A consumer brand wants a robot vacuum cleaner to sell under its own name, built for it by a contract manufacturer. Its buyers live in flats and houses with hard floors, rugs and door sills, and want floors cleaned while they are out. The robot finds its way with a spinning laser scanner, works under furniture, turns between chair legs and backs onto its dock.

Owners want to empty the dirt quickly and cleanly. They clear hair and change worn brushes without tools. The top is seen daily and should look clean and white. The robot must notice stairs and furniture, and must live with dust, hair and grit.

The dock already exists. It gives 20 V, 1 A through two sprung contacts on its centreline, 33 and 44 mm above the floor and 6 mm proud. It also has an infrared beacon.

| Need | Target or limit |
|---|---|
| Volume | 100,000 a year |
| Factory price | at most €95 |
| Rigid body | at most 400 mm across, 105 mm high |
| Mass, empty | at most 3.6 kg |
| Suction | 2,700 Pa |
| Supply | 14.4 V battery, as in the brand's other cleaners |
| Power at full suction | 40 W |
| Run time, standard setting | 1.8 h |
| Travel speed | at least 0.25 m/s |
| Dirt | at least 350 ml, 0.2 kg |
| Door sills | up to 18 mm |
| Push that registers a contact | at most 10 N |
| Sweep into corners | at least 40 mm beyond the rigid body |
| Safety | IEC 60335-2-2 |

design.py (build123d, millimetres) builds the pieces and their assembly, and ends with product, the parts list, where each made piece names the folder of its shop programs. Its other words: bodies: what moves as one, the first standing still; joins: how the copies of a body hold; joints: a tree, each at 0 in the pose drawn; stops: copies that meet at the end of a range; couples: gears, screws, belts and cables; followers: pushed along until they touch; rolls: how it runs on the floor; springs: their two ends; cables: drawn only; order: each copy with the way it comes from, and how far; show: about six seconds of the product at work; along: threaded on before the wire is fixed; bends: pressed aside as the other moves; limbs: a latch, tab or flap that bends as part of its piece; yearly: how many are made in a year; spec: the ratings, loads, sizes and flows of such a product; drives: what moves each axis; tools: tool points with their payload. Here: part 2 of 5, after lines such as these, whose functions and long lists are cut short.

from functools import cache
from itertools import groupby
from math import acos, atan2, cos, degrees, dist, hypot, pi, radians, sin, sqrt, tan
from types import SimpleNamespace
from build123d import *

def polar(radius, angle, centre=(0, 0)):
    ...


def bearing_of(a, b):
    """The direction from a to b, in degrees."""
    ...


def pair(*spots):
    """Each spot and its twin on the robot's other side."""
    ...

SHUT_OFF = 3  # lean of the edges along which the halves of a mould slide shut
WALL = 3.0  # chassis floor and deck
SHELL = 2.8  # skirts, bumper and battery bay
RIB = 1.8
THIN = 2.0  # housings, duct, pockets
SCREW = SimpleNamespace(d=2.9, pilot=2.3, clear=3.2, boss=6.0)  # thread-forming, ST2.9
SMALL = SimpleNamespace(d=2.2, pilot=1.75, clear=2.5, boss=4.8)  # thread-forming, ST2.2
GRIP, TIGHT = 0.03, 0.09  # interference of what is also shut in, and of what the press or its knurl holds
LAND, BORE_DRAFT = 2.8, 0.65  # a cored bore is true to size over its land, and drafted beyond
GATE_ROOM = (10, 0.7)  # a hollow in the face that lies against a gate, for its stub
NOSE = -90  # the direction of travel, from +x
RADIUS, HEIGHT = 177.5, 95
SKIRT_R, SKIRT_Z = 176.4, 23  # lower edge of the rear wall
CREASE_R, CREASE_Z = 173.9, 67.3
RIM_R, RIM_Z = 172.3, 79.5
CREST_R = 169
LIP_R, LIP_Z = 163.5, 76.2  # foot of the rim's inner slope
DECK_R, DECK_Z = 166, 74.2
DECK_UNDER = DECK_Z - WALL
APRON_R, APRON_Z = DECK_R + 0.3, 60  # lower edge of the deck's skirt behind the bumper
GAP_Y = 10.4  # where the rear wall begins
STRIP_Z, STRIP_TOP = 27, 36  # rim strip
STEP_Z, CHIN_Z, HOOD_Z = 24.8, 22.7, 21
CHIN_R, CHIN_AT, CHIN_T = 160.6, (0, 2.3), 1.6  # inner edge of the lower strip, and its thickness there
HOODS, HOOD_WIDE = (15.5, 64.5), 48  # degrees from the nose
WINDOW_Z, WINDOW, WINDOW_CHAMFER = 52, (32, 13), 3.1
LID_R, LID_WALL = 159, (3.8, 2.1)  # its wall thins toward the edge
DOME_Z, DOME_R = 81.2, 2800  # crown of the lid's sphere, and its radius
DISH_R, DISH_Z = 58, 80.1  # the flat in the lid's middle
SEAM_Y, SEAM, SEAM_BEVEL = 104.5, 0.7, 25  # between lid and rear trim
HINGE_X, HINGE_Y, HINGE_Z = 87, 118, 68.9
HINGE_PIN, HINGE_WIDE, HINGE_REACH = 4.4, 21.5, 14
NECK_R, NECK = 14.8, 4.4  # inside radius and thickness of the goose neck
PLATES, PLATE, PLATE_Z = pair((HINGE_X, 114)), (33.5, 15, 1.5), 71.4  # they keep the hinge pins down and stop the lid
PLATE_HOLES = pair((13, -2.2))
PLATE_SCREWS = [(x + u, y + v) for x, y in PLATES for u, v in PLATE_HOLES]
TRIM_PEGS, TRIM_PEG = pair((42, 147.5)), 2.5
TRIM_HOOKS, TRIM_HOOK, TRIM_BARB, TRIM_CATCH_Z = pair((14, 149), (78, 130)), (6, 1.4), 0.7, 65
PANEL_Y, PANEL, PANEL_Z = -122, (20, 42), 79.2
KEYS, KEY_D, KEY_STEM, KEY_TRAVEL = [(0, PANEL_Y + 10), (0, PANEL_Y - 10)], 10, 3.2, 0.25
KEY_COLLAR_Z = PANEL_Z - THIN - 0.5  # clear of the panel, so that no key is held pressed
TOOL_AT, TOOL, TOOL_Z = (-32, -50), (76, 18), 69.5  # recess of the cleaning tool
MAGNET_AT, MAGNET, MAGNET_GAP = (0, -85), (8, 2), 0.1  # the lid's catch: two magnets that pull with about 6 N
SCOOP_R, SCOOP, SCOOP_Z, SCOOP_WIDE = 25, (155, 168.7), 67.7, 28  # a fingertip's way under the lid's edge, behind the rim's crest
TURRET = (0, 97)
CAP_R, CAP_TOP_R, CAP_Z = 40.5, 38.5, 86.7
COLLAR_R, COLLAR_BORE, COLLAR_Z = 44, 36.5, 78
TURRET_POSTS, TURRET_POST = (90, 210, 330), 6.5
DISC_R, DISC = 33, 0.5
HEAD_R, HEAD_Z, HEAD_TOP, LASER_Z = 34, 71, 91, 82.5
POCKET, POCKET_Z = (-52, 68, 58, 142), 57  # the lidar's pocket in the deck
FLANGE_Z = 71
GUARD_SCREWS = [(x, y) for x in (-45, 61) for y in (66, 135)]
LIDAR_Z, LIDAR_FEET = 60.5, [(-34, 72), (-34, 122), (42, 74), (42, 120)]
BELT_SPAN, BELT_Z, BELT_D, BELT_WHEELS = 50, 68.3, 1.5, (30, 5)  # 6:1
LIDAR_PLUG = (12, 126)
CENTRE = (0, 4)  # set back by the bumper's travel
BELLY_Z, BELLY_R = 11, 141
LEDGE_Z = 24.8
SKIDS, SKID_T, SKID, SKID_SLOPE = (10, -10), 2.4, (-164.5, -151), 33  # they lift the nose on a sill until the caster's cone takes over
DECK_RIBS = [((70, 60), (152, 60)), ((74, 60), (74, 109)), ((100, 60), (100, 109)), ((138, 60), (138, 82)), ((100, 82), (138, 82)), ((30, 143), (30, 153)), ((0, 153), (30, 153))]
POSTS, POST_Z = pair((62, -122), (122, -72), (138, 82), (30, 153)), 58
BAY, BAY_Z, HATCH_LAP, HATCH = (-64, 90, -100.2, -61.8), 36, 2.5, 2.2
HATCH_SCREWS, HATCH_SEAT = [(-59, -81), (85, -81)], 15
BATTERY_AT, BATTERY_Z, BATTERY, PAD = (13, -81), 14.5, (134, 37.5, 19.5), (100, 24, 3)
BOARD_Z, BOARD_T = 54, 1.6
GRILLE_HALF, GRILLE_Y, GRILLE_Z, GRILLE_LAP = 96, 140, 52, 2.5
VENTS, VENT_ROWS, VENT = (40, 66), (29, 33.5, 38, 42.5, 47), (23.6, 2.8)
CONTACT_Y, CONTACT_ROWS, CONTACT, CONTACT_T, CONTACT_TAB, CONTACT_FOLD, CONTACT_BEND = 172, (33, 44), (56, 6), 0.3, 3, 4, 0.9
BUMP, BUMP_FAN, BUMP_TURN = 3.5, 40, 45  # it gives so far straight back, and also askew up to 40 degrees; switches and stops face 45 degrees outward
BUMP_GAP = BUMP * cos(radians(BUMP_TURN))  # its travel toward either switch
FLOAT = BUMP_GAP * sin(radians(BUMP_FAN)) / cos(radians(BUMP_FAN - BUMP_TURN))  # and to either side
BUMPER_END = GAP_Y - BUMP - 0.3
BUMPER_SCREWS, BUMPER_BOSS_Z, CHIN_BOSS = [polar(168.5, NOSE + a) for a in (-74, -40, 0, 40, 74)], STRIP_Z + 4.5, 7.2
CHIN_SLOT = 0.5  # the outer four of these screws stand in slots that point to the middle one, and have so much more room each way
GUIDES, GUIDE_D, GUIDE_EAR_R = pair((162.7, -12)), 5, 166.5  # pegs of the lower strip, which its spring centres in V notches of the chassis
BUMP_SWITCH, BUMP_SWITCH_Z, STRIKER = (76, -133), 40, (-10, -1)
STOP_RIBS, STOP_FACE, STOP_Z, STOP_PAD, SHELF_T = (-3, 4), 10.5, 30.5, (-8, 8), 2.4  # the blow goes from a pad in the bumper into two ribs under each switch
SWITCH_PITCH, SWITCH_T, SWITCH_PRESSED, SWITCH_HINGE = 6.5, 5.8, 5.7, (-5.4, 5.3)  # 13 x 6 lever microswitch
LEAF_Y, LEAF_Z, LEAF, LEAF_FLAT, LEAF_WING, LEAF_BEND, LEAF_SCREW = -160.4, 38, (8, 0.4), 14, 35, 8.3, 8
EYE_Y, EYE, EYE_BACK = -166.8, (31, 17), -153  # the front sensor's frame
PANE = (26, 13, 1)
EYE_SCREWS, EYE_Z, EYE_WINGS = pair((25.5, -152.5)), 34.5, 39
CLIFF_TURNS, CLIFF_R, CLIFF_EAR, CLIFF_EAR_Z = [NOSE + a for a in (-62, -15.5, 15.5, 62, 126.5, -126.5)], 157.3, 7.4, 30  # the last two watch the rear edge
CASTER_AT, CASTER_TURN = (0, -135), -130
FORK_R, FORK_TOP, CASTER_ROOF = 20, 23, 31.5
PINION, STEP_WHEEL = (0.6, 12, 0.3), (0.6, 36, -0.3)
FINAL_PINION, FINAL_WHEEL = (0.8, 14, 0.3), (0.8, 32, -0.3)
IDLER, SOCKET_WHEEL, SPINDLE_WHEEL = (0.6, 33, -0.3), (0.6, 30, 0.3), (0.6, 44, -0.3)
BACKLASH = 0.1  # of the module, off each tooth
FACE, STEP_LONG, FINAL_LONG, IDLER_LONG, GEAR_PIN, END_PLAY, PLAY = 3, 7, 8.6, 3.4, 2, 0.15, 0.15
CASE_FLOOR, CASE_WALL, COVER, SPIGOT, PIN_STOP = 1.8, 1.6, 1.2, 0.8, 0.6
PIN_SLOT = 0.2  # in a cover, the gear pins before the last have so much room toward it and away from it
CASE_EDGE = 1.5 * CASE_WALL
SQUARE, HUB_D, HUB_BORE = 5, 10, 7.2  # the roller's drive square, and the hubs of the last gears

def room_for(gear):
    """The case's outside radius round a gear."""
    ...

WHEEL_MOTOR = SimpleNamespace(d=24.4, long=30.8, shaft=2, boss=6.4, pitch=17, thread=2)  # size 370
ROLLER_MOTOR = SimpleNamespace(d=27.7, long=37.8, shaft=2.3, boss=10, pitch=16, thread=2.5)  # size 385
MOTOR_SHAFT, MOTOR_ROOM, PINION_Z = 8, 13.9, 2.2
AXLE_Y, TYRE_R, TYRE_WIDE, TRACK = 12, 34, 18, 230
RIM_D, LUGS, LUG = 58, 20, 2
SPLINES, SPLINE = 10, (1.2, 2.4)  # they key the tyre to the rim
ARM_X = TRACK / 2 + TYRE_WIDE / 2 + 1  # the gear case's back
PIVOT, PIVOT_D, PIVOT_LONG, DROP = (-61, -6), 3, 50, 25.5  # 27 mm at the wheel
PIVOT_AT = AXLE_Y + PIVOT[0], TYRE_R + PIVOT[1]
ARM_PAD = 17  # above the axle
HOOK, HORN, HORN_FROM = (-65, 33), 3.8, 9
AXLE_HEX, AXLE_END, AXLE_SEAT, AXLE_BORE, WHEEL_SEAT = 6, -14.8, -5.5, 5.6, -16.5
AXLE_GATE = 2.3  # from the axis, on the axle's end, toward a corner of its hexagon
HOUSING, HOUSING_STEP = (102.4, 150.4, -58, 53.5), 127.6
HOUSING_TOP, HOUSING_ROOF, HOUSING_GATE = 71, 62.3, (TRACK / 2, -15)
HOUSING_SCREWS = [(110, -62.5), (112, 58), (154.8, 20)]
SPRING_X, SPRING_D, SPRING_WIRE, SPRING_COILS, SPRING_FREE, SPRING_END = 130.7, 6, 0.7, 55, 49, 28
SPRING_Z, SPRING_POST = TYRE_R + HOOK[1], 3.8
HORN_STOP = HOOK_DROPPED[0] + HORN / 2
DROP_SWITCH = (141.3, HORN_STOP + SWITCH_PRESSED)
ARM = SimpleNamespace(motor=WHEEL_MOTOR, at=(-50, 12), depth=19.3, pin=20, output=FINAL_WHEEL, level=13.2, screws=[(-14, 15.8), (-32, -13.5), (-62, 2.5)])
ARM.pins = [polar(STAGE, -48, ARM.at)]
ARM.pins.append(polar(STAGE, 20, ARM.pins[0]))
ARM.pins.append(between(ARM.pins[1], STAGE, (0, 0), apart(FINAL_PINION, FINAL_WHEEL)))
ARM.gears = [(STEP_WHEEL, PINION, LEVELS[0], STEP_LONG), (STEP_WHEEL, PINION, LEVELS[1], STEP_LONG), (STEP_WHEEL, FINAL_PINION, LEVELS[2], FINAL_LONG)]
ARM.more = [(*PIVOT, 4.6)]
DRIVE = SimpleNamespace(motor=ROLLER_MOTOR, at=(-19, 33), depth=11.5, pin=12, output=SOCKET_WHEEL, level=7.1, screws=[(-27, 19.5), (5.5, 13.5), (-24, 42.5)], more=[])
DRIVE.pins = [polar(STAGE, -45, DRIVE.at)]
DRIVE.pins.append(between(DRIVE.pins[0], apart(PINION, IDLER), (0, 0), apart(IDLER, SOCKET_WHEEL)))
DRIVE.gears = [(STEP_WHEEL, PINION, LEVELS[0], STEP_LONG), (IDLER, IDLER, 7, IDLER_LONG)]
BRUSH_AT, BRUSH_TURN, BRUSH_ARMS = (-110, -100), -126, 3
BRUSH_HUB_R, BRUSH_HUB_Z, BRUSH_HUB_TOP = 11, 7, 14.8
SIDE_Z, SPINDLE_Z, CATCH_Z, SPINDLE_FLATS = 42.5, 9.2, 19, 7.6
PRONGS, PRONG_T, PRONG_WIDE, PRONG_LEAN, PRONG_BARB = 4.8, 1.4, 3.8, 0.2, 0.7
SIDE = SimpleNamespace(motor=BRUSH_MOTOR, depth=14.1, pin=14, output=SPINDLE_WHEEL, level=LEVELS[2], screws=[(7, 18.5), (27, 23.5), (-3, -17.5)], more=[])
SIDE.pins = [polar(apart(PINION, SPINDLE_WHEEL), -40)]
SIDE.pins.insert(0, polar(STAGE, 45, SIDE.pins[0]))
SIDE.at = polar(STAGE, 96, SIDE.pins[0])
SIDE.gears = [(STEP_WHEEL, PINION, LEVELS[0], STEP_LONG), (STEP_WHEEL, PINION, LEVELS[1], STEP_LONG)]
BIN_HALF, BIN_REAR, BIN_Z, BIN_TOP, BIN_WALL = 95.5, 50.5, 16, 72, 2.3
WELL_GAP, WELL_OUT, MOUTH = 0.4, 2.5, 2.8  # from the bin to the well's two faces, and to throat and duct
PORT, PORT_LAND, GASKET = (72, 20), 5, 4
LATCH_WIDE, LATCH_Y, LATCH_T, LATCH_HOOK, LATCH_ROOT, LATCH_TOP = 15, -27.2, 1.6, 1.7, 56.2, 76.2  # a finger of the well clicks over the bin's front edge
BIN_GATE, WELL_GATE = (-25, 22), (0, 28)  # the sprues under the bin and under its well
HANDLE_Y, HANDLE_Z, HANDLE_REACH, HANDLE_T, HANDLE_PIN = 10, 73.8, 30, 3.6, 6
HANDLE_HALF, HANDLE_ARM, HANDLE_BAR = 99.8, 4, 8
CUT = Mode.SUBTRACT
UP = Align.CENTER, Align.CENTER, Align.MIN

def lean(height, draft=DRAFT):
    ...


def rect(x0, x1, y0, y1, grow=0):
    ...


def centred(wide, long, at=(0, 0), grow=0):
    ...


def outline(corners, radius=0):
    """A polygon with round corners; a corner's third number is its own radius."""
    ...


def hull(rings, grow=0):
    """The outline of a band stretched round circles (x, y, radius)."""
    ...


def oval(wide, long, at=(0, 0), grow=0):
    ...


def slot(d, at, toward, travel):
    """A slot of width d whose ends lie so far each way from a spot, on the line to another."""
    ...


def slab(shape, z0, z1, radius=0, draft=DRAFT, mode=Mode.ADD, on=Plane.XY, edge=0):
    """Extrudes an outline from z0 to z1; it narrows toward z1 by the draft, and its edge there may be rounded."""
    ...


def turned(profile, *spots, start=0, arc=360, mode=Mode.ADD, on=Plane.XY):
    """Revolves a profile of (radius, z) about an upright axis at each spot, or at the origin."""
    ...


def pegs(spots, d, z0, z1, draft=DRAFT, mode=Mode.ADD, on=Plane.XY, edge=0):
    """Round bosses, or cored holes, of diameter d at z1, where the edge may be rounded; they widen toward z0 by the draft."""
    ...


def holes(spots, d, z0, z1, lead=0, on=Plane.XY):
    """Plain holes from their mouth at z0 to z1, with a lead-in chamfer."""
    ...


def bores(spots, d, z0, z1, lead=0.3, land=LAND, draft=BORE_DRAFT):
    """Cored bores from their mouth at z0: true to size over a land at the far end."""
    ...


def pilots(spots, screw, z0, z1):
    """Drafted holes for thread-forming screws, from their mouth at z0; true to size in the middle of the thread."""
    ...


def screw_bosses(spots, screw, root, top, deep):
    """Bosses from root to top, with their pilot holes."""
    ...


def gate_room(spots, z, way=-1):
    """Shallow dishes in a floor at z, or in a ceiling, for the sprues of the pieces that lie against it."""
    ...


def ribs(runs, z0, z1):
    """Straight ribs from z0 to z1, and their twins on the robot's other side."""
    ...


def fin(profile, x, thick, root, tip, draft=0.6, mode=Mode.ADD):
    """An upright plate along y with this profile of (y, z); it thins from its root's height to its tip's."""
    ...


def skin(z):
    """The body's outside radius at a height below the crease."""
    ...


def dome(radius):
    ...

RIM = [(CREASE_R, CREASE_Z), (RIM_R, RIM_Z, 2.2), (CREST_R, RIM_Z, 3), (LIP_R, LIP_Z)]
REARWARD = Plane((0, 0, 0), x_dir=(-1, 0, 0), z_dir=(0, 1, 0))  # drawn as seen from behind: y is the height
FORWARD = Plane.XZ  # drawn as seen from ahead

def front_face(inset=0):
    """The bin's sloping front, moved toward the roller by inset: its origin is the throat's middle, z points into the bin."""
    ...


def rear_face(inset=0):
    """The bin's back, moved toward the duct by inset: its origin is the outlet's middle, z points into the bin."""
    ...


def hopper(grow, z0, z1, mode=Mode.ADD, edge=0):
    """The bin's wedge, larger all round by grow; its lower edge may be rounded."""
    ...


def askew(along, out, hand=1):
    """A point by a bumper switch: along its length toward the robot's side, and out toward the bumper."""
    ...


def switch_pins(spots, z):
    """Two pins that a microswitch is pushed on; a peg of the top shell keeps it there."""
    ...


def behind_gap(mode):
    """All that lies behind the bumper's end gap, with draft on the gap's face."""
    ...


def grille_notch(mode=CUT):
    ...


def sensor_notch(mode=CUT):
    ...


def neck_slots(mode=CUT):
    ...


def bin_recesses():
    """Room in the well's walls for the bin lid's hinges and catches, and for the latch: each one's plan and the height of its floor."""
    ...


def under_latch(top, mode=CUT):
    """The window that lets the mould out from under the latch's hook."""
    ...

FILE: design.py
@cache
def make_top_shell():
    with BuildPart() as rear:  # rear wall and its rim, closed toward the gap
        turned([(0, DECK_UNDER), (DECK_R - 0.5, DECK_UNDER), (APRON_R, APRON_Z), (APRON_R + lean(APRON_Z - LEDGE_Z - 0.3, SHUT_OFF), LEDGE_Z + 0.3), (skin(LEDGE_Z) - SHELL, LEDGE_Z + 0.3), (SKIRT_R - SHELL, SKIRT_Z), (SKIRT_R, SKIRT_Z), *RIM, (LIP_R - 0.3, DECK_Z), (0, DECK_Z)], start=NOSE)
        behind_gap(Mode.INTERSECT)
    with BuildPart() as hollow:
        turned([(DECK_R - 2, SKIRT_Z - 1), (skin(SKIRT_Z - 1) - SHELL - 0.05, SKIRT_Z - 1), (CREASE_R - SHELL, CREASE_Z), (RIM_R - 2, RIM_Z - 2.4, 0.8), (CREST_R + 0.3, RIM_Z - 2.4), (DECK_R - 0.4, DECK_Z + 0.7), (DECK_R - 0.7, DECK_UNDER), (DECK_R - 2, DECK_UNDER)], start=NOSE)
        slab(rect(-200, 200, GAP_Y + SHELL + 0.3, 200), SKIRT_Z - 1, RIM_Z, mode=Mode.INTERSECT)
    with BuildPart() as front:  # deck and its skirt behind the bumper
        turned([(0, DECK_UNDER), (DECK_R - SHELL, DECK_UNDER, SHELL / 2), (DECK_R - SHELL + 0.4, APRON_Z), (APRON_R, APRON_Z), (DECK_R, DECK_Z), (0, DECK_Z)], start=90)
        slab(rect(-200, 200, -200, GAP_Y + 1.5), APRON_Z, DECK_Z, draft=0, mode=Mode.INTERSECT)
    with BuildPart() as shell:
        add(rear.part)
        add(hollow.part, mode=CUT)
        add(front.part)
        grille_notch()
        sensor_notch()
        # What hangs under the deck: the bin's well, the pockets of lidar and cleaning tool, and ribs
        hopper(WELL_OUT, BIN_Z - THIN, DECK_UNDER + 1, edge=1.5 * THIN)
        fillet(shell.edges(Select.NEW), THIN / 2)
        for plan, floor in ((rect(*POCKET, THIN), POCKET_Z), (centred(*TOOL, TOOL_AT, THIN), TOOL_Z)):
            slab(plan, DECK_UNDER + 1, floor - THIN, 6, edge=THIN)
            fillet(shell.edges(Select.NEW), THIN / 2)
        ribs(DECK_RIBS, DECK_UNDER + 1, DECK_UNDER - 9)
        gate_room(pair(HOUSING_GATE), DECK_UNDER, way=1)
        # The bin's well, with its two ports and a recess for the handle's arms
        slab(centred(2 * HANDLE_HALF, 2 * HANDLE_REACH, (0, HANDLE_Y), 0.5 + THIN), DECK_UNDER + 1, BIN_TOP - 0.4 - THIN, 4)
        slab(centred(2 * HANDLE_HALF, 2 * HANDLE_REACH, (0, HANDLE_Y), 0.5), DECK_Z, BIN_TOP - 0.4, 2, mode=CUT)
        for ((x0, y0), _, (x1, y1), _), floor in bin_recesses():
            slab(rect(x0, x1, y0, y1, RIB), DECK_UNDER + 0.2, floor - RIB, 2.5)
        for plan, floor in bin_recesses():
            slab(plan, DECK_Z, floor, 1, mode=CUT)
        hopper(WELL_GAP, BIN_Z, DECK_Z + 1, mode=CUT, edge=THIN / 2)
        gate_room([BIN_GATE], BIN_Z)
        y, hook, under = LATCH_Y, LATCH_Y + LATCH_HOOK, BIN_TOP + 0.1  # the latch; a thumb pushes its head forward with about 10 N
        fin([(y - 0.2 - LATCH_T, LATCH_ROOT), (y - 0.2, LATCH_ROOT), (y, under), (hook, under), (hook, under + 0.6), (y - 0.2, LATCH_TOP), (y + 0.2 - LATCH_T, LATCH_TOP)], 0, LATCH_WIDE, LATCH_ROOT - RIB, LATCH_TOP, SHUT_OFF)
        under_latch(LATCH_ROOT)
        for face in (front_face(), rear_face()):
            slab(centred(*PORT, grow=PORT_LAND + 1), 0, -WELL_OUT - 0.3, draft=0, mode=CUT, on=face)
        # Pockets for the lidar and the cleaning tool
        slab(rect(*POCKET), DECK_Z, POCKET_Z, 4, mode=CUT, edge=THIN / 2)
        screw_bosses(GUARD_SCREWS, SMALL, POCKET_Z - 1, FLANGE_Z, FLANGE_Z - POCKET_Z)
        screw_bosses(LIDAR_FEET, SMALL, POCKET_Z - 1, LIDAR_Z, LIDAR_Z - POCKET_Z + THIN)
        slab(hull([(*TURRET, HEAD_R - 1), (*polar(BELT_SPAN, 0, TURRET), 13.5)]), POCKET_Z, POCKET_Z - THIN, draft=0, mode=CUT)  # the unit goes in with its leads plugged
        slab(centred(18, 12, LIDAR_PLUG), POCKET_Z, POCKET_Z - THIN, 2, draft=0, mode=CUT)
        slab(centred(*TOOL, TOOL_AT), DECK_Z, TOOL_Z, 4, mode=CUT, edge=THIN / 2)
        # Hinge seats: a slot for the goose neck, a saddle for its pin and a recess for its plate
        for at in PLATES:
            slab(centred(*PLATE[:2], at, THIN), DECK_UNDER + 1, PLATE_Z - THIN, 4.5)
        pegs(PLATE_SCREWS, SMALL.boss, DECK_UNDER + 1, HINGE_Z - HINGE_PIN / 2 - THIN)
        for x, y in pair((HINGE_X, HINGE_Y)):
            slab(centred(2 * HINGE_REACH, HINGE_PIN, (x, y), THIN), DECK_UNDER + 1, HINGE_Z - HINGE_PIN / 2 - THIN, 2)
            slab(outline(rect(y - HINGE_PIN / 2 - 0.1, y + HINGE_PIN / 2 + 0.1, HINGE_Z - HINGE_PIN / 2, DECK_Z + 3), 2), x - HINGE_REACH - 0.2, x + HINGE_REACH + 0.2, draft=0, mode=CUT, on=Plane.YZ)
        for at in PLATES:
            slab(centred(*PLATE[:2], at, 0.15), DECK_Z, PLATE_Z, 2.65, draft=0, mode=CUT)
        pilots(PLATE_SCREWS, SMALL, PLATE_Z, HINGE_Z - HINGE_PIN / 2 - THIN)
        neck_slots()
        # A hollow that lets a finger under the lid's edge, and the seat of the lid's catch
        slab(rect(-SCOOP_WIDE / 2, SCOOP_WIDE / 2, 3.6 - DECK_R, 5 - SCOOP[0], THIN), DECK_UNDER + 1, SCOOP_Z - THIN, 1)
        slab(rect(-SCOOP_WIDE / 2, SCOOP_WIDE / 2, -RADIUS, 5 - SCOOP[0]), DECK_Z, SCOOP_Z, 2, mode=CUT)
        pegs([MAGNET_AT], MAGNET[0] + 2 * THIN, DECK_UNDER + 1, DECK_Z - MAGNET[1] - THIN)
        holes([MAGNET_AT], MAGNET[0] + 0.1, DECK_Z, DECK_Z - MAGNET[1], lead=0.3)
        # Holes for the rear trim's pegs, and a slot and a catch for each of its hooks
        holes(TRIM_PEGS, TRIM_PEG + 0.2, DECK_Z, DECK_UNDER, lead=0.3)
        for x, y in TRIM_HOOKS:
            slab(centred(TRIM_HOOK[0], 3, (x, y - 1)), DECK_UNDER + 1, TRIM_CATCH_Z)
            slab(rect(x - TRIM_HOOK[0] / 2 - 0.4, x + TRIM_HOOK[0] / 2 + 0.4, y - 0.15, y + TRIM_HOOK[1] + 0.9), TRIM_CATCH_Z, DECK_Z, mode=CUT)
        # Pegs that keep the four microswitches on their pins
        for at, z in ((askew(0, 2), BUMP_SWITCH_Z), ((DROP_SWITCH[0], DROP_SWITCH[1] - 2), HOUSING_ROOF)):
            pegs(pair(at), 3.4, DECK_UNDER + 1, z + SWITCH_T + 0.2)
        # Guides of the keys, a shallow recess that locates their panel, and bosses for the chassis screws
        pegs(KEYS, KEY_STEM + 3.4, DECK_UNDER + 1, 66)
        holes(KEYS, KEY_STEM + 0.5, DECK_Z, 66, lead=0.3)
        slab(oval(*PANEL, (0, PANEL_Y), 0.05), DECK_Z, DECK_Z - 0.5, draft=0, mode=CUT)
        slab(centred(2, 7, (PANEL[0] / 2, PANEL_Y)), DECK_Z, DECK_Z - 0.5, draft=0, mode=CUT)  # room for the panel's gate
        screw_bosses(POSTS, SCREW, DECK_UNDER + 1, POST_Z, DECK_UNDER - POST_Z)
    return shell.part


def meridian(a, b):
    """The arc from a to b of a sphere about the upright axis."""
    centre = (hypot(*a) ** 2 - hypot(*b) ** 2) / (2 * (a[1] - b[1]))
    start, end = (bearing_of((0, centre), at) for at in (a, b))
    CenterArc((0, centre), dist(a, (0, centre)), start, end - start)


LID_UNDER, LID_FOOT = dome(DISH_R) - LID_WALL[0], LID_R - 2.5


def underside():
    """The line of the lid's underside, from its middle to the foot of its skirt."""
    under = [(r, dome(r) - thick) for r, thick in zip((DISH_R, LID_R - 3), LID_WALL)]
    Line((0, LID_UNDER), under[0])
    meridian(*under)
    Line(under[-1], (LID_FOOT, DECK_Z))


def crown():
    """The domed plate from which lid and rear trim are cut."""
    with BuildPart() as plate:
        with BuildSketch(Plane.XZ):
            with BuildLine():
                Polyline((DISH_R, dome(DISH_R)), (DISH_R - 4, DISH_Z), (0, DISH_Z), (0, LID_UNDER))
                underside()
                Polyline((LID_FOOT, DECK_Z), (LID_R, DECK_Z), (LID_R - 0.1, dome(LID_R) - 0.5), (LID_R - 0.7, dome(LID_R - 0.7)))
                meridian(*[(r, dome(r)) for r in (LID_R - 0.7, DISH_R)])
            make_face()
        revolve(axis=Axis.Z)
        turret_opening()
    return plate.part


def turret_opening(mode=CUT):
    pegs([TURRET], 2 * COLLAR_R + 1.3, DOME_Z, DECK_Z, draft=1, mode=mode)


def behind_lid(mode=CUT):
    """All that lies behind the lid's edge, which is notched over the hinges' necks."""
    notch = HINGE_Y - NECK_R - 0.3
    notches = [(x + side * HINGE_WIDE / 2, y) for x in (-HINGE_X, HINGE_X) for side, y in ((-1, SEAM_Y), (-1, notch), (1, notch), (1, SEAM_Y))]
    slab([(-200, SEAM_Y), *notches, (200, SEAM_Y), (200, 200), (-200, 200)], DOME_Z, DECK_Z, mode=mode)


def before_trim(mode=CUT):
    """All that lies ahead of the trim's edge, which is bevelled so that the lid's edge swings clear."""
    slab(rect(-200, 200, -200, SEAM_Y + SEAM, lean(DOME_Z - DECK_Z, SEAM_BEVEL)), DOME_Z, DECK_Z, draft=SEAM_BEVEL, mode=mode)


def panel_opening(mode=CUT):
    slab(oval(*PANEL, (0, PANEL_Y), 0.7), DOME_Z, DECK_Z, mode=mode)


def finger_notch(mode=CUT):
    pegs([(0, -SCOOP[0] - SCOOP_R)], 2 * SCOOP_R, DOME_Z, DECK_Z, draft=1, mode=mode)


@cache
def make_lid():
    bottom = HINGE_Z - NECK_R - NECK
    turn = degrees(acos((HINGE_PIN / 2 + 0.2) / NECK_R))
    with BuildPart() as lid:
        add(crown())
        behind_lid()
        panel_opening()
        finger_notch()
        seat = DECK_Z + MAGNET_GAP + MAGNET[1]  # of its magnet
        pegs([MAGNET_AT], MAGNET[0] + 3, seat + 1, DECK_Z + 0.4)
        holes([MAGNET_AT], MAGNET[0] + 0.1, DECK_Z + 0.4, seat, lead=0.3)
        for x, y in pair((HINGE_X, HINGE_Y)):  # goose-neck hinges
            with BuildSketch(mode=Mode.PRIVATE) as neck:
                with BuildLine():
                    root, front = dome(hypot(x, SEAM_Y)) - 1, y - NECK_R - NECK
                    Polyline((y - NECK_R, HINGE_Z), (y - NECK_R, root), (front - 28, root), (front - 8, DECK_Z + 0.3), (front, DECK_Z + 0.3), (front, HINGE_Z))
                    CenterArc((y, HINGE_Z), NECK_R + NECK, 180, 90)
                    Polyline((y, bottom), (y + HINGE_PIN / 2 - 0.4, bottom), (y + HINGE_PIN / 2, HINGE_Z), (y - HINGE_PIN / 2, HINGE_Z), polar(NECK_R, 180 + turn, (y, HINGE_Z)))
                    CenterArc((y, HINGE_Z), NECK_R, 180, turn)
                make_face()
            fin(neck.face(), x, HINGE_WIDE, DOME_Z, bottom, SHUT_OFF)
            with Locations((x, y, HINGE_Z)):
                Cylinder(HINGE_PIN / 2, 2 * HINGE_REACH, rotation=(0, 90, 0))
    return lid.part


@cache
def make_rear_trim():
    with BuildPart() as trim:
        add(crown())
        before_trim()
        root = dome(LID_R) - 0.7
        turned([(0, root), (TRIM_PEG / 2 + lean(root - DECK_UNDER), root), (TRIM_PEG / 2, DECK_UNDER), (TRIM_PEG / 2 - 0.4, DECK_UNDER - 0.8), (0, DECK_UNDER - 0.8)], *TRIM_PEGS)
        with BuildPart(mode=Mode.PRIVATE) as hook:  # its ramp lets go when the trim is prised up
            wide, thick, z = *TRIM_HOOK, TRIM_CATCH_Z
            slab([(0, root), (0, z + 0.15), (-TRIM_BARB, z - 0.65), (-TRIM_BARB, z - 1.1), (0.4, z - 3), (thick - 0.2, z - 3), (thick, root)], -wide, wide, draft=0, on=Plane.YZ)
            slab(centred(wide, 10), root, z - 3, mode=Mode.INTERSECT)
        with Locations(*TRIM_HOOKS):
            add(hook.part)
    return trim.part


def make_hinge_plate():
    with BuildPart() as plate:
        slab(centred(*PLATE[:2]), 0, PLATE[2], 2.5, draft=0)
        holes(PLATE_HOLES, SMALL.clear, 0, PLATE[2])
    return plate.part


TURRET_BORE = [(0, FLANGE_Z), (COLLAR_BORE + 0.2, FLANGE_Z), (COLLAR_BORE, CAP_Z), (COLLAR_BORE - 0.4, HEIGHT - WALL, 1), (0, HEIGHT - WALL)]


@cache
def make_turret_guard():
    with BuildPart() as opening:
        turned([(COLLAR_BORE - 1, COLLAR_Z + 0.4), (COLLAR_R + 1, COLLAR_Z - 0.1), (COLLAR_R + 1, CAP_Z + 0.2), (COLLAR_BORE - 1, CAP_Z - 0.3)])
        for turn in TURRET_POSTS:
            slab(rect(30, 50, -TURRET_POST / 2, TURRET_POST / 2), COLLAR_Z - 1, CAP_Z + 1, draft=0, mode=CUT, on=Plane.XY.rotated((0, 0, turn)))
    with BuildPart() as guard:
        slab(rect(POCKET[0], POCKET[1], POCKET[2] - TURRET[1], POCKET[3] - TURRET[1], -0.5), FLANGE_Z, FLANGE_Z + THIN, 3.5, draft=0)  # flange
        turned([(0, FLANGE_Z), (COLLAR_BORE + 3, FLANGE_Z), (COLLAR_BORE + 3, DECK_Z + 0.3), (COLLAR_R, DECK_Z + 0.3), (COLLAR_R - 0.1, COLLAR_Z - 0.1), (CAP_R + 0.1, COLLAR_Z + 0.1), (CAP_R, CAP_Z), (CAP_TOP_R, HEIGHT, 1.5), (DISC_R + 0.1, HEIGHT), (DISC_R + 0.1, HEIGHT - DISC), (0, HEIGHT - DISC)])
        with BuildSketch(Plane.XY.offset(FLANGE_Z + 1)):  # the collar stands on the flange, but for its overhang at the front
            Circle(COLLAR_R)
            Polygon(*rect(-COLLAR_R - 1, COLLAR_R + 1, POCKET[2] - TURRET[1] + 0.5, COLLAR_R + 1), align=None, mode=Mode.INTERSECT)
        extrude(amount=DECK_Z + 0.3 - FLANGE_Z - 1)
        turned(TURRET_BORE, mode=CUT)
        turned([(COLLAR_BORE + 1.8, FLANGE_Z), (COLLAR_R - 1.8, FLANGE_Z), (COLLAR_R - 1.9, COLLAR_Z - 2), (COLLAR_BORE + 1.9, COLLAR_Z - 2)], mode=CUT)  # coring
        add(opening.part, mode=CUT)
        holes([(x - TURRET[0], y - TURRET[1]) for x, y in GUARD_SCREWS], SMALL.clear, FLANGE_Z, FLANGE_Z + THIN)
    return guard.part


def make_turret_disc():
    with BuildPart() as disc:
        Cylinder(DISC_R, DISC, align=UP)
    return disc.part


def make_button_panel():
    with BuildPart() as panel:
        slab(oval(*PANEL), DECK_Z - 0.5, PANEL_Z, draft=2)
        fillet(panel.faces().sort_by(Axis.Z)[-1].edges(), 0.6)
        slab(oval(*PANEL, grow=-1.8), DECK_Z - 0.5, PANEL_Z - THIN, draft=2, mode=CUT)
        holes([(x, y - PANEL_Y) for x, y in KEYS], KEY_D + 0.4, PANEL_Z, PANEL_Z - THIN)
    return panel.part


TACT_Z = BOARD_Z + BOARD_T + 5  # top of a 6 x 6 x 5 tact switch

def make_key():
    collar = KEY_COLLAR_Z
    with BuildPart() as key:
        turned([(0, TACT_Z), (KEY_STEM / 2 - 0.2, TACT_Z), (KEY_STEM / 2, collar + 0.3), (KEY_D / 2 - 1.5, collar + 0.3), (KEY_D / 2 - 1.4, collar - 1.3), (KEY_D / 2 + 1.2, collar - 1.3), (KEY_D / 2 + 1.2, collar), (KEY_D / 2, collar), (KEY_D / 2 - 0.05, PANEL_Z, 0.3), (0, PANEL_Z)])
    return key.part


def sensor_window(mode=CUT):
    """An oval with a chamfered edge."""
    face = skin(WINDOW_Z)
    slab(oval(*WINDOW, (0, WINDOW_Z)), face + 1, face - 6, draft=1, mode=mode, on=FORWARD)
    slab(oval(*WINDOW, (0, WINDOW_Z), WINDOW_CHAMFER), face + 1, face - 3.4, draft=40, mode=mode, on=FORWARD)


def bumper_inside(z):
    return skin(z) - SHELL


@cache
def make_bumper():
    inside = [(RIM_R - 1.7, DECK_Z + 0.3), (CREASE_R - SHELL, CREASE_Z), (bumper_inside(STRIP_Z), STRIP_Z)]
    with BuildPart() as bumper:
        turned([(skin(STRIP_Z), STRIP_Z), *RIM, (LIP_R, DECK_Z + 0.9), *inside], start=90)
        slab(rect(-200, 200, -200, BUMPER_END), STRIP_Z - 1, RIM_Z + 1, mode=Mode.INTERSECT)
        flare = [(y, [(r + grow, z) for r, z in inside]) for y, grow in ((-4, 0.05), (GAP_Y, 0.3))]  # its ends open straight back inside
        loft([Pos(0, y) * REARWARD.location * outline(side + [(-r, z) for r, z in reversed(side)]) for y, side in flare], ruled=True, mode=CUT)
        sensor_window()
        pegs([(0, SCOOP_R - SCOOP[1])], 2 * SCOOP_R, RIM_Z, DECK_Z, draft=1, mode=CUT)  # a finger's way to the lid's edge
        # Bosses for the lower strip, the strikers of the two switches, and the two stop pads
        with BuildPart(mode=Mode.PRIVATE) as shelves:  # they run forward into the wall, so that the inner core can draw back
            for x, y in BUMPER_SCREWS:
                outward = polar(8, bearing_of((0, 0), (x, y)), (x, y))
                slab(hull([(x, y, SMALL.boss / 2), (x, y - 28, SMALL.boss / 2 + 0.5), (*outward, SMALL.boss / 2)]), STRIP_Z, BUMPER_BOSS_Z)
            pegs([(0, 0)], 2 * skin(BUMPER_BOSS_Z) - 2, STRIP_Z, BUMPER_BOSS_Z, mode=Mode.INTERSECT)
        add(shelves.part)
        holes(BUMPER_SCREWS, SMALL.pilot, STRIP_Z, BUMPER_BOSS_Z, lead=0.3)
        with BuildPart(mode=Mode.PRIVATE) as pads:
            for ends, out, z in ((STRIKER, SWITCH_PRESSED, BUMP_SWITCH_Z + SWITCH_T / 2), (STOP_PAD, STOP_FACE, STOP_Z)):
                (x0, y0), (x1, y1) = [askew(along, out + BUMP_GAP) for along in ends]
                with BuildPart(mode=Mode.PRIVATE) as pad:
                    slab(rect(x0, x1, z - SHELF_T / 2 - 0.15, z + SHELF_T / 2 + 0.15), 20 - y0, -y1, draft=0.55, on=FORWARD)
                    slab([(x0 - 1, y0 - 1), (x1 + 1, y1 + 1), (x0 - 1, y1 + 1)], z - SHELF_T, z + SHELF_T, draft=0, mode=CUT)
                    pegs([(0, 0)], 2 * skin(z) - 3, z - SHELF_T, z + SHELF_T, mode=Mode.INTERSECT)
                add(pad.part)
        add([pads.part, pads.part.mirror(Plane.YZ)])
    return bumper.part


def make_rim_strip():
    with BuildPart() as strip:
        turned([(skin(STRIP_Z), STRIP_Z), (RADIUS + 0.1, STRIP_Z, 0.5), (RADIUS - 0.1, STRIP_TOP, 1), (skin(STRIP_TOP), STRIP_TOP)], start=90)
        slab(rect(-200, 200, -200, BUMPER_END), STRIP_Z - 1, STRIP_TOP + 1, mode=Mode.INTERSECT)
    return strip.part


CHIN_SEAT, CHIN_HEAD = STRIP_Z - THIN, 4.6  # where the heads of the lower strip's screws bear, and their room


@cache
def make_lower_strip():
    plate = HOOD_Z + CHIN_T
    turns = [Plane.XY.rotated((0, 0, NOSE + side * angle)) for angle in HOODS for side in (1, -1)]
    with BuildPart() as hood:
        turned([(167, HOOD_Z), (172, HOOD_Z, 0.8), (173.2, CHIN_Z + 0.8), (171, CHIN_Z + 0.3), (169, plate - 0.3), (167, plate - 0.3)], start=-12, arc=24)
        slab(rect(140, 190, -HOOD_WIDE / 2, HOOD_WIDE / 2), CHIN_Z + 0.8, HOOD_Z - 0.1, draft=30, mode=Mode.INTERSECT)
    with BuildPart() as strip:
        outside = [(168, HOOD_Z), (173, CHIN_Z, 1), (174.1, STEP_Z - 0.3), (175.3, STEP_Z), (skin(STRIP_Z), STRIP_Z)]
        turned([(CHIN_R - 5, HOOD_Z), *outside, (173.8, STRIP_Z), (173.4, STEP_Z + 1.3), (172.4, STEP_Z + 1), (171.3, CHIN_Z + 1.2), (168.4, plate), (CHIN_R - 5, plate)], start=90)
        slab(rect(-200, 200, -200, BUMPER_END), STRIP_Z + 1, HOOD_Z, mode=Mode.INTERSECT)
        holes([CHIN_AT], 2 * CHIN_R, HOOD_Z, plate)
        for turn in turns:
            add(turn.location * hood.part)
        for turn in CLIFF_TURNS[:4]:  # the front cliff sensors look down through these
            slab(rect(CLIFF_R - 10, CLIFF_R + 5.5, -9.5, 9.5), HOOD_Z, plate + 1, 1, draft=0, mode=CUT, on=Plane(CENTRE).rotated((0, 0, turn)))
        # Room for the caster, the skids ahead of it and the side brush's spindle
        for x in SKIDS:
            slab(rect(x - SKID_T / 2 - FLOAT, x + SKID_T / 2 + FLOAT, SKID[0] - BUMP, SKID[1], 0.3), HOOD_Z, plate + 1, 1.5, draft=0, mode=CUT)
        slab(rect(*sorted(SKIDS), CASTER_AT[1] - FORK_R - BUMP - 1, SKID[1]), HOOD_Z, plate, draft=0, mode=CUT)
        holes([BRUSH_AT], 2 * (BRUSH_HUB_R + BUMP_GAP), HOOD_Z, plate)
        # Seats of its screws: a round one at the nose, and four slotted ones
        nose = BUMPER_SCREWS[2]
        pegs([nose], CHIN_BOSS, plate - 0.05, STRIP_Z)
        pegs([nose], CHIN_HEAD, HOOD_Z, CHIN_SEAT, mode=CUT)
        holes([nose], SMALL.clear, CHIN_SEAT, STRIP_Z)
        for at in BUMPER_SCREWS[:2] + BUMPER_SCREWS[3:]:
            slab(slot(CHIN_BOSS + 2 * lean(STRIP_Z - plate), at, nose, CHIN_SLOT), plate - 0.05, STRIP_Z)
            slab(slot(CHIN_HEAD + 2 * lean(CHIN_SEAT - HOOD_Z), at, nose, CHIN_SLOT), HOOD_Z, CHIN_SEAT, mode=CUT)
            slab(slot(SMALL.clear, at, nose, CHIN_SLOT), CHIN_SEAT, STRIP_Z, draft=0, mode=CUT)
        pegs(GUIDES, GUIDE_D, plate - 0.5, LEDGE_Z + 0.5, draft=0)
        pegs(GUIDES, GUIDE_D - 3, LEDGE_Z + 0.5, plate, mode=CUT)
    return strip.part


@cache
def make_rear_grille():
    pad = rect(-CONTACT[0] / 2 - 4, CONTACT[0] / 2 + 4, CONTACT_ROWS[0] - 5.5, CONTACT_ROWS[1] + 5.5)
    with BuildPart() as flange:  # lies behind the shell's edge
        turned([(skin(z) - inset, z) for z, inset in ((LEDGE_Z, SHELL + THIN + 0.2), (LEDGE_Z, SHELL + 0.15), (GRILLE_Z + GRILLE_LAP, SHELL + 0.15), (GRILLE_Z + GRILLE_LAP, SHELL + THIN + 0.2))], start=NOSE)
        slab(rect(-GRILLE_HALF - GRILLE_LAP, GRILLE_HALF + GRILLE_LAP, 0, HEIGHT), 100, 200, draft=0, mode=Mode.INTERSECT, on=REARWARD)
        slab(rect(-GRILLE_HALF + 1.5, GRILLE_HALF - 1.5, 0, GRILLE_Z - 1.5), 100, 200, draft=0, mode=CUT, on=REARWARD)
    with BuildPart() as grille:
        turned([(SKIRT_R - SHELL, SKIRT_Z), (SKIRT_R, SKIRT_Z), (skin(GRILLE_Z), GRILLE_Z), (skin(GRILLE_Z) - SHELL - 0.3, GRILLE_Z), (skin(LEDGE_Z) - SHELL - 0.3, LEDGE_Z), (SKIRT_R - SHELL, LEDGE_Z)], start=NOSE)
        slab(rect(-GRILLE_HALF, GRILLE_HALF, 0, GRILLE_Z), GRILLE_Y, RADIUS, draft=BORE_DRAFT, mode=Mode.INTERSECT, on=REARWARD)
        add(flange.part)
        with BuildPart(mode=Mode.PRIVATE) as backing:
            slab(rect(-CONTACT[0] / 2 - 6, CONTACT[0] / 2 + 6, CONTACT_ROWS[0] - 7.5, CONTACT_ROWS[1] + 7.5), RADIUS, CONTACT_Y - SHELL, on=REARWARD)
            turned([(0, SKIRT_Z), (SKIRT_R - 0.5, SKIRT_Z), (skin(GRILLE_Z) - 0.5, GRILLE_Z), (0, GRILLE_Z)], start=NOSE, mode=Mode.INTERSECT)
        add(backing.part)
        slab(pad, RADIUS, CONTACT_Y, 2, mode=CUT, on=REARWARD)
        for z in CONTACT_ROWS:
            for x, _ in pair((CONTACT[0] / 2 + 0.2, 0)):
                slab(centred(1.7, CONTACT_TAB + 0.3, (x, z)), CONTACT_Y, CONTACT_Y - SHELL - 1, mode=CUT, on=REARWARD)
        for at in pair(*[(x + VENT[0] / 2, z) for x in VENTS for z in VENT_ROWS]):
            slab(oval(*VENT, at), RADIUS, GRILLE_Y, mode=CUT, on=REARWARD)
    return grille.part


def make_battery_hatch():
    with BuildPart() as hatch:
        slab(rect(*BAY, HATCH_LAP - 0.25), BELLY_Z, BELLY_Z + HATCH, 4.3, draft=1)
        pegs(HATCH_SCREWS, 9, BELLY_Z + 1, HATCH_SEAT + THIN)
        pegs(HATCH_SCREWS, 6, BELLY_Z, HATCH_SEAT, mode=CUT)
        holes(HATCH_SCREWS, SCREW.clear, HATCH_SEAT, HATCH_SEAT + THIN)
        for y in (-10, 10):  # ribs under the pack
            slab(centred(BATTERY[0] - 10, 1.3, (BATTERY_AT[0], BATTERY_AT[1] + y)), BELLY_Z + 1, BATTERY_Z, draft=1)
    return hatch.part


def make_sensor_frame():
    """Drawn as seen from ahead; z points forward from the robot's middle."""
    face, apron, back = -EYE_Y, -LEAF_Y, -EYE_BACK
    screws = pair((LEAF_SCREW, LEAF_Z))
    with BuildPart() as frame:
        slab(rect(-EYE_WINGS, EYE_WINGS, EYE_Z, APRON_Z - 0.5), apron - THIN, apron, 2, draft=0)  # shuts out stray light, and carries the bumper's spring
        slab(centred(*EYE, (0, WINDOW_Z)), apron - THIN, face, 3.5)
        slab(centred(*EYE, (0, WINDOW_Z), -1.7), apron - THIN, face - PANE[2] - 1.2, 1.8, mode=CUT)
        slab(centred(*PANE[:2], (0, WINDOW_Z), 0.1), face, face - PANE[2], 2.1, draft=0, mode=CUT)
        slab(centred(*PANE[:2], (0, WINDOW_Z), -1.5), face, apron, 1, draft=0, mode=CUT)
        # Bosses for the spring, and slotted feet
        pegs(screws, SMALL.boss, apron - 1, back)
        pilots(screws, SMALL, apron, back)
        for x, y in EYE_SCREWS:
            slab(centred(9, WALL, (x, EYE_Z + WALL / 2)), apron - 1, -y - 4, draft=0.6)
            slab(hull([(x, y, SCREW.clear / 2), (x, y + 6, SCREW.clear / 2 + 0.15)]), EYE_Z - 1, EYE_Z + WALL + 1, draft=0, mode=CUT, on=Plane(FORWARD.location.inverse()))
    return frame.part


def make_sensor_pane():
    with BuildPart() as pane:
        slab(centred(*PANE[:2]), 0, PANE[2], 2, draft=0)
    return pane.part


def make_bumper_spring():
    """A leaf whose wings press the bumper forward; z points forward."""
    wide, thick = LEAF
    tip = polar(LEAF_WING, LEAF_BEND, (LEAF_FLAT, 0))
    with BuildPart() as leaf:
        with BuildSketch(Plane.XZ):
            with BuildLine():
                FilletPolyline((-tip[0], tip[1]), (-LEAF_FLAT, 0), (LEAF_FLAT, 0), tip, radius=2 + thick)
                offset(amount=thick, side=Side.LEFT)
            make_face()
        extrude(amount=wide / 2, both=True)
        holes(pair((LEAF_SCREW, 0)), SMALL.clear, 0, thick)
    return leaf.part


def make_charging_strip():
    """Lies on the grille at z = 0; its tabs pass through and are folded in behind."""
    half, deep, t = CONTACT[0] / 2 + CONTACT_T, -SHELL - CONTACT_T, CONTACT_T
    with BuildPart() as strip:
        with BuildSketch(Plane.XZ):
            with BuildLine():
                FilletPolyline((CONTACT_FOLD - half, deep), (-half - t, deep), (-half - t, t), (half + t, t), (half + t, deep), (half - CONTACT_FOLD, deep), radius=CONTACT_BEND + t)
                offset(amount=t, side=Side.RIGHT)
            make_face()
        extrude(amount=CONTACT_TAB / 2, both=True)
        slab(centred(CONTACT[0] - 2, CONTACT[1]), 0, t, draft=0)
    return strip.part


def make_cleaning_tool():
    with BuildPart() as tool:
        slab(centred(*TOOL, grow=-1), 0, WALL, 3.5, draft=1)
        with BuildSketch():
            with Locations((TOOL[0] / 2 - 4, 0)), GridLocations(0, 2.6, 1, 4):
                Rectangle(16, 1.2)  # comb
            with Locations((-TOOL[0] / 2 + 9, 0)):
                Circle(4)
            with Locations((-6, TOOL[1] / 2)):
                SlotOverall(26, 4, rotation=35)  # hook that lifts hair off the roller
        extrude(amount=WALL, mode=CUT)
    return tool.part


# ---------------------------------------------------------------- gears and their cases
@cache
def teeth(gear):
    """An involute gear's outline at 20 degrees, with a tooth on +x."""
    module, count, shift = gear
    pitch, angle = module * count / 2, radians(20)
    base, tip, root = pitch * cos(angle), pitch + module * (1 + shift), pitch - module * (1.25 - shift)
    involute = lambda a: tan(a) - a
    half = lambda r: degrees((pi / 2 + 2 * shift * tan(angle) - BACKLASH) / count + involute(angle) - involute(acos(min(base / r, 1))))
    foot = max(root, base)
    flank = (foot, (foot + tip) / 2, tip)
    with BuildSketch() as sketch:
        with BuildLine():
            edges = []
            for k in range(count):
                middle, following = 360 * k / count, 360 * (k + 1) / count
                for side in (-1, 1):
                    edges.append(Edge.make_three_point_arc(*[polar(r, middle + side * half(r)) for r in flank]))
                    if foot > root:
                        edges.append(Edge.make_line(polar(root, middle + side * half(foot)), polar(foot, middle + side * half(foot))))
                edges.append(Edge.make_line(polar(tip, middle - half(tip)), polar(tip, middle + half(tip))))
                edges.append(Edge.make_line(polar(root, middle + half(foot)), polar(root, following - half(foot))))
            add(edges)
        make_face()
    return sketch.face()


def toothed(gear, z0, z1):
    add(Pos(0, 0, z0) * extrude(teeth(gear), z1 - z0, dir=(0, 0, 1), mode=Mode.PRIVATE))


def cluster(wheel, pinion, long):
    with BuildPart() as gear:
        toothed(wheel, 0, FACE)
        toothed(pinion, FACE, long)
        holes([(0, 0)], GEAR_PIN + PLAY, 0, long, lead=0.3)
    return gear.part


def make_step_gear():
    return cluster(STEP_WHEEL, PINION, STEP_LONG)


def make_final_step_gear():
    return cluster(STEP_WHEEL, FINAL_PINION, FINAL_LONG)


def make_idler():
    with BuildPart() as idler:
        toothed(IDLER, 0, IDLER_LONG)
        holes([(0, 0)], GEAR_PIN + PLAY, 0, IDLER_LONG, lead=0.3)
    return idler.part


def pinion_for(motor):
    with BuildPart() as pinion:
        toothed(PINION, 0, 3.6)
        holes([(0, 0)], motor.shaft - 2 * GRIP, 0, 3.6, lead=0.3)
    return pinion.part


def make_motor_pinion():
    return pinion_for(WHEEL_MOTOR)


def make_roller_pinion():
    return pinion_for(ROLLER_MOTOR)


def ceiling(box):
    return box.depth - SPIGOT


def make_axle_gear():
    """The last gear of a wheel drive, with the axle moulded on: a bearing seat and a hexagon for the wheel."""
    top, seat = ceiling(ARM) - 0.3, AXLE_SEAT - 5
    with BuildPart() as gear:
        toothed(FINAL_WHEEL, ARM.level, top)
        turned([(5.1, top), (5.2, ARM.level + 2.2), (9.4, ARM.level + 2.2), (9.5, top)], mode=CUT)
        turned([(0, seat), (3.7, seat), (4 + GRIP / 2, seat + 0.3), (4 + GRIP / 2, AXLE_SEAT), (4.8, AXLE_SEAT), (5, ARM.level), (0, ARM.level)])
        slab([polar(AXLE_HEX / 2 / cos(pi / 6), a) for a in range(0, 360, 60)], seat, AXLE_END, draft=0.5)
        pegs([(0, 0)], AXLE_BORE - 0.5, top, AXLE_SEAT + 1, draft=0.6, mode=CUT)
        holes([(0, 0)], AXLE_BORE, top, top - 5, lead=0.3)
        pilots([(0, 0)], SCREW, AXLE_END, AXLE_SEAT + 1)
    return gear.part


def make_socket_gear():
    """The last gear of the roller drive; the roller's square end enters its hub."""
    top = ceiling(DRIVE) - 0.3
    with BuildPart() as gear:
        toothed(SOCKET_WHEEL, DRIVE.level, top)
        turned([(0, 0.2), (HUB_D / 2 - 0.3, 0.2), (HUB_D / 2 + GRIP / 2, 0.5), (HUB_D / 2 + GRIP / 2, CASE_FLOOR + 5), (6.2, CASE_FLOOR + 5), (6.2, DRIVE.level), (0, DRIVE.level)])
        slab(centred(SQUARE, SQUARE, grow=0.1), 0.2, 6, draft=0.5, mode=CUT)
        slab(centred(SQUARE, SQUARE, grow=0.5), 0.2, 0.7, draft=45, mode=CUT)
        holes([(0, 0)], AXLE_BORE, top, 7.3, lead=0.3)
    return gear.part


def make_brush_spindle():
    """The last gear of the side drive. Two flats on its end turn the brush, whose barbs catch behind the slot in it."""
    end, catch = SIDE_Z - SPINDLE_Z, SIDE_Z - CATCH_Z
    root, tip = [(HUB_D - PLAY) / 2 + lean(ceiling(SIDE) + 1, BORE_DRAFT) - lean(z, BORE_DRAFT) for z in (SIDE.level, end)]
    with BuildPart() as gear:
        toothed(SPINDLE_WHEEL, SIDE.level, ceiling(SIDE) - END_PLAY)
        turned([(0, SIDE.level), (root, SIDE.level), (tip, end - 0.3), (tip - 0.3, end), (0, end)])
        pegs([(0, 0)], HUB_BORE, SIDE.level, catch, draft=0.5, mode=CUT)
        slab(centred(PRONGS + 0.15, PRONG_WIDE, grow=0.15), end, catch, draft=0.5, mode=CUT)
        for side in (1, -1):
            slab(centred(HUB_D, 4, (0, side * (SPINDLE_FLATS / 2 + 2))), end, SIDE_Z - BRUSH_HUB_TOP - 0.3, mode=CUT)
    return gear.part


def case_outline(box, grow=0):
    gears = [(*at, room_for(gear[0])) for at, gear in zip(box.pins, box.gears)]
    return hull([(0, 0, room_for(box.output)), (*box.at, MOTOR_ROOM), *gears, *[(*at, 3.4) for at in box.screws], *box.more], grow)


def motor_screws(box):
    return [polar(box.motor.pitch / 2, bearing_of(box.at, box.pins[0]) + side * 90, box.at) for side in (1, -1)]


def gear_block(box):
    """A gear case before it is hollowed, with a round edge at its back."""
    slab(case_outline(box), box.depth, 0, edge=CASE_EDGE)


def gear_room(box, grip=GRIP):
    """Hollows a gear case, and gives it the seats of motor, gear pins and cover screws."""
    slab(case_outline(box, -CASE_WALL), box.depth, CASE_FLOOR, mode=CUT, edge=CASE_EDGE - CASE_WALL)
    for at, gear in zip(box.pins, box.gears):
        pegs([at], 2 * GEAR_PIN, CASE_FLOOR - 0.5, gear[2] - END_PLAY)
        bores([at], GEAR_PIN - grip, gear[2] - END_PLAY, PIN_STOP, lead=0.2)
    holes(box.pins, 1.2, 0, PIN_STOP)
    screw_bosses(box.screws, SMALL, CASE_FLOOR - 0.5, ceiling(box), ceiling(box) - CASE_FLOOR)
    holes([box.at], box.motor.boss + 0.1, 0, CASE_FLOOR, lead=0.3)
    holes(motor_screws(box), box.motor.thread + 0.3, 0, CASE_FLOOR)


def gear_cover(box):
    """The plate that shuts a gear case: it laps into the rim, and takes the free ends of the gear pins, the last in a bore and the others in slots that point to it."""
    top, pin_end, bore = box.depth + COVER, PIN_STOP + box.pin + 0.1, GEAR_PIN + 0.05
    slab(case_outline(box), box.depth, top, draft=2)
    pegs(box.pins, 2 * GEAR_PIN, top, pin_end + 0.9)
    slab(case_outline(box, -CASE_WALL - 0.12), box.depth, ceiling(box), draft=2)
    for at, (_, _, level, long) in zip(box.pins, box.gears):
        mouth = level + long + END_PLAY
        if at != box.pins[-1]:
            flare = 2 * lean(pin_end - LAND - mouth, BORE_DRAFT)
            pegs([at], 2 * (GEAR_PIN + PIN_SLOT), box.depth, mouth)
            slab(slot(bore, at, box.pins[-1], PIN_SLOT), pin_end - LAND, pin_end, draft=0, mode=CUT)
            slab(slot(bore + flare, at, box.pins[-1], PIN_SLOT), mouth, pin_end - LAND, draft=BORE_DRAFT, mode=CUT)
            slab(slot(bore + flare + 0.4, at, box.pins[-1], PIN_SLOT), mouth, mouth + 0.3, draft=45, mode=CUT)
        else:
            pegs([at], 2 * GEAR_PIN, box.depth, mouth)
            bores([at], bore, mouth, pin_end, lead=0.2)
    holes(box.screws, SMALL.clear, ceiling(box), top)


def journal(box):
    """The stub in a cover on which the last gear's outer end runs."""
    radius, root = AXLE_BORE / 2 - 0.06, ceiling(box)
    turned([(0, root), (radius, root), (radius, root - LAND), (radius - 0.3, root - LAND - 0.3), (0, root - LAND - 0.3)])
    pegs([(0, 0)], 2.6, box.depth + COVER, root - LAND + 1.2, mode=CUT)


# ---------------------------------------------------------------- wheel modules
PIVOT_FROM = HOUSING[0] + THIN + 0.4 - ARM_X  # the pivot tube's end, in the gear case's z
PIVOT_TO = HOUSING[1] - THIN - 0.4 - ARM_X


@cache
def make_left_arm():
    horn_root, peg_end = polar(14, DROP - 90, HOOK), SPRING_X - ARM_X - SPRING_D / 2
    with BuildPart() as arm:
        gear_block(ARM)
        slab(hull([(*HOOK, HORN / 2), (*horn_root, HORN / 2)]), ARM.depth, HORN_FROM, draft=0.5)
        pegs([HOOK], HORN - 2 * lean(ARM.depth - peg_end, 0.5), HORN_FROM, peg_end, draft=0.5)  # the horn's round end runs on as the spring's peg
        slab(rect(-2.5, 2.5, ARM_PAD - 2.5, ARM_PAD), ARM.depth, CASE_EDGE, draft=0.5)
        pegs([PIVOT], 8, CASE_EDGE, PIVOT_FROM, draft=BORE_DRAFT)  # pivot tube
        gear_room(ARM)
        # The axle's ball bearing (688) sits in the wheel's middle plane
        pegs([(0, 0)], 19.6, 0.5, AXLE_SEAT - 5)
        fillet(arm.edges(Select.NEW), CASE_FLOOR / 2)
        bores([(0, 0)], 16 - GRIP, AXLE_SEAT - 5, AXLE_SEAT, lead=0.4)
        pegs([(0, 0)], 14, CASE_FLOOR, AXLE_SEAT, mode=CUT)
        # The pivot tube's inner part, and its bore
        pegs([PIVOT], 7.4, CASE_FLOOR - 0.5, ceiling(ARM))
        holes([PIVOT], PIVOT_D + 0.15, PIVOT_FROM, PIVOT_FROM + LAND + 0.4, lead=0.4)
        pegs([PIVOT], PIVOT_D + 0.3, ceiling(ARM), PIVOT_FROM + LAND + 0.4, draft=BORE_DRAFT, mode=CUT)
    return arm.part


@cache
def make_left_arm_cover():
    top = ARM.depth + COVER
    with BuildPart() as cover:
        gear_cover(ARM)
        journal(ARM)
        pegs([PIVOT], 6.2, top, PIVOT_TO)
        bores([PIVOT], PIVOT_D + 0.15, PIVOT_TO, ceiling(ARM), lead=0.4)
    return cover.part


def hood_of(inset, mode=Mode.ADD):
    """The housing's stepped box, high over the tyre and low over the arm; inset 0 is its outside."""
    x0, x1, y0, y1 = HOUSING
    foot = LEDGE_Z - bool(inset)
    for xa, xb, top, rear in ((x0, HOUSING_STEP, HOUSING_TOP, 30), (x0 + 10, x1, HOUSING_ROOF, 19.5)):
        slope, top = lean(top - LEDGE_Z, 0.6), top - inset
        with BuildPart() as lump:
            slab([(y0 + inset, foot), (y1 - inset, foot), (y1 - inset - slope, top, rear - inset), (y0 + inset + slope, top, 4 - inset)], x0 - 1, x1 + 1, draft=0, on=Plane.YZ)
            slab([(xa + inset, foot), (xb - inset, foot), (xb - inset - slope, top + 1), (xa + inset + slope, top + 1)], -y0 + 1, -y1 - 1, draft=0, mode=Mode.INTERSECT, on=FORWARD)
            ends = lump.faces().sort_by(Axis.X)
            fillet([edge for end in (ends[0], ends[-1]) for edge in end.edges() if edge.center().Z > foot + 1], THIN - inset / 2)
        add(lump.part, mode=mode)


MOTOR_UP = AXLE_Y + ARM.at[0], TYRE_R + ARM.at[1]
ARCH = hull([(*MOTOR_UP, 13.2), (MOTOR_UP[0] + 8, MOTOR_UP[1] - 6, 13.2), (MOTOR_UP[0] + 9.5, LEDGE_Z - 6, 14)])  # the motor swings in it


def under_hook(top, mode=CUT):
    """The window that lets the mould out from under the spring's hook."""
    foot, front, back = HOUSING_ROOF - THIN - 1, SPRING_END + 4, SPRING_END + 5.3
    fin([(front, foot), (back + lean(SPRING_Z + 1 - foot, SHUT_OFF), foot), (back + lean(SPRING_Z + 1 - top, SHUT_OFF), top), (front, top)], SPRING_X, SPRING_POST, foot, top, SHUT_OFF, mode)


def horn_slot(mode=CUT):
    """The slot of horn and spring in the housing's roof; its rear end is the arm's lower stop."""
    near, far, front = SPRING_X - SPRING_D / 2 - 0.1, ARM_X + ARM.depth + 0.8, HOUSING[2] + 2.5
    slab([(near, front), (far, front), (far, HORN_STOP), (near + 6.4, HORN_STOP), (near + 6.4, -15), (near, -15)], HOUSING_ROOF - THIN - 1, HOUSING_ROOF + 1, draft=0, mode=mode)


@cache
def make_left_housing():
    x0, x1 = HOUSING[:2]
    with BuildPart() as housing:
        hood_of(0)
        step, above = (HOUSING_STEP - lean(HOUSING_TOP - LEDGE_Z, 0.6) * (z - LEDGE_Z) / (HOUSING_TOP + 1 - LEDGE_Z) for z in (HOUSING_ROOF, HOUSING_ROOF + 2))
        cove = [(step, HOUSING_ROOF, THIN / 2), (above, HOUSING_ROOF + 2), (step - 1, HOUSING_ROOF + 2), (step - 1, HOUSING_ROOF - 1), (step + 2, HOUSING_ROOF - 1), (step + 2, HOUSING_ROOF)]
        slab(cove, -HOUSING[2] - 5, -HOUSING[3] + 20, draft=0, on=FORWARD)  # in the step of its roof
        for (x, y), (to_x, to_y) in zip(HOUSING_SCREWS, ((0, 5), (0, -5), (-5, 0))):
            slab(hull([(x, y, 3.5), (x + to_x, y + to_y, 4.5)]), LEDGE_Z, LEDGE_Z + WALL, draft=0)
        hood_of(THIN, CUT)
        holes(HOUSING_SCREWS, SCREW.clear, LEDGE_Z, LEDGE_Z + WALL)
        # The upper stop, on which the robot's weight rests
        slab(rect(ARM_X + 3, ARM_X + ARM.depth, AXLE_Y - 1, AXLE_Y + 1), HOUSING_ROOF - 1, TYRE_R + ARM_PAD)
        horn_slot()
        # The spring's hook, over a window that lets the mould out
        hook = [(SPRING_END + 0.1, HOUSING_ROOF - 1), (SPRING_END + 4, HOUSING_ROOF - 1), (SPRING_END + 4, SPRING_Z + 1), (SPRING_END + 5.2, SPRING_Z + 1), (SPRING_END + 5.2, SPRING_Z + 3), (SPRING_END + 0.2, SPRING_Z + 3)]
        fin(hook, SPRING_X, SPRING_POST, HOUSING_ROOF - THIN - 1, SPRING_Z + 3, SHUT_OFF)
        under_hook(HOUSING_ROOF + 1)
        switch_pins([(DROP_SWITCH[0] + x, DROP_SWITCH[1]) for x in (-SWITCH_PITCH / 2, SWITCH_PITCH / 2)], HOUSING_ROOF)
        slab(ARCH, x0 - 1, x0 + THIN + 1, draft=0, mode=CUT, on=Plane.YZ)
        holes([PIVOT_AT], PIVOT_D - GRIP, x1 + 1, x0 - 1, on=Plane.YZ)
    return housing.part


def other_hand(piece):
    with BuildPart() as twin:
        add(piece)
        mirror(about=Plane.YZ, mode=Mode.REPLACE)
    return twin.part


def make_right_arm():
    return other_hand(make_left_arm())


def make_right_arm_cover():
    return other_hand(make_left_arm_cover())


def make_right_housing():
    return other_hand(make_left_housing())


WHEEL_IN = -TYRE_WIDE - 1  # the wheel's inner face, in the gear case's z


def spline_turns():
    return [90 / LUGS + 360 * k / SPLINES for k in range(SPLINES)]


def make_wheel():
    face, rim, hub = WHEEL_IN, RIM_D / 2, AXLE_SEAT - 5
    with BuildPart() as wheel:
        turned([(0, face), (rim + 1.5, face), (rim + 1.5, face + 1), (rim + 0.1, face + 1), (rim - 0.1, -1.5), (rim - 0.5, -1), (rim - 1.8, -1), (rim - 2.1, face + THIN, THIN / 2), (5.4, face + THIN, THIN / 2), (5.1, hub), (0, hub)])
        for turn in range(0, 360, 45):
            slab(rect(5, rim - 1.5, -0.65, 0.65), face + 1, face + 7, on=Plane.XY.rotated((0, 0, turn)))
        for turn in spline_turns():
            slab(centred(2 * SPLINE[0], SPLINE[1], (rim, 0)), face + 1, -1.5, on=Plane.XY.rotated((0, 0, turn)))
        slab([polar((AXLE_HEX + 0.1) / 2 / cos(pi / 6), a) for a in range(0, 360, 60)], hub, AXLE_END, draft=0.5, mode=CUT)
        pegs([polar(AXLE_GATE, a) for a in range(0, 360, 60)], 1.6, AXLE_END, AXLE_END - GATE_ROOM[1], draft=3, mode=CUT)  # room for the axle's gate, however it goes in
        pegs([(0, 0)], 6, face, WHEEL_SEAT, mode=CUT)
        holes([(0, 0)], SCREW.clear, WHEEL_SEAT, AXLE_END)
    return wheel.part
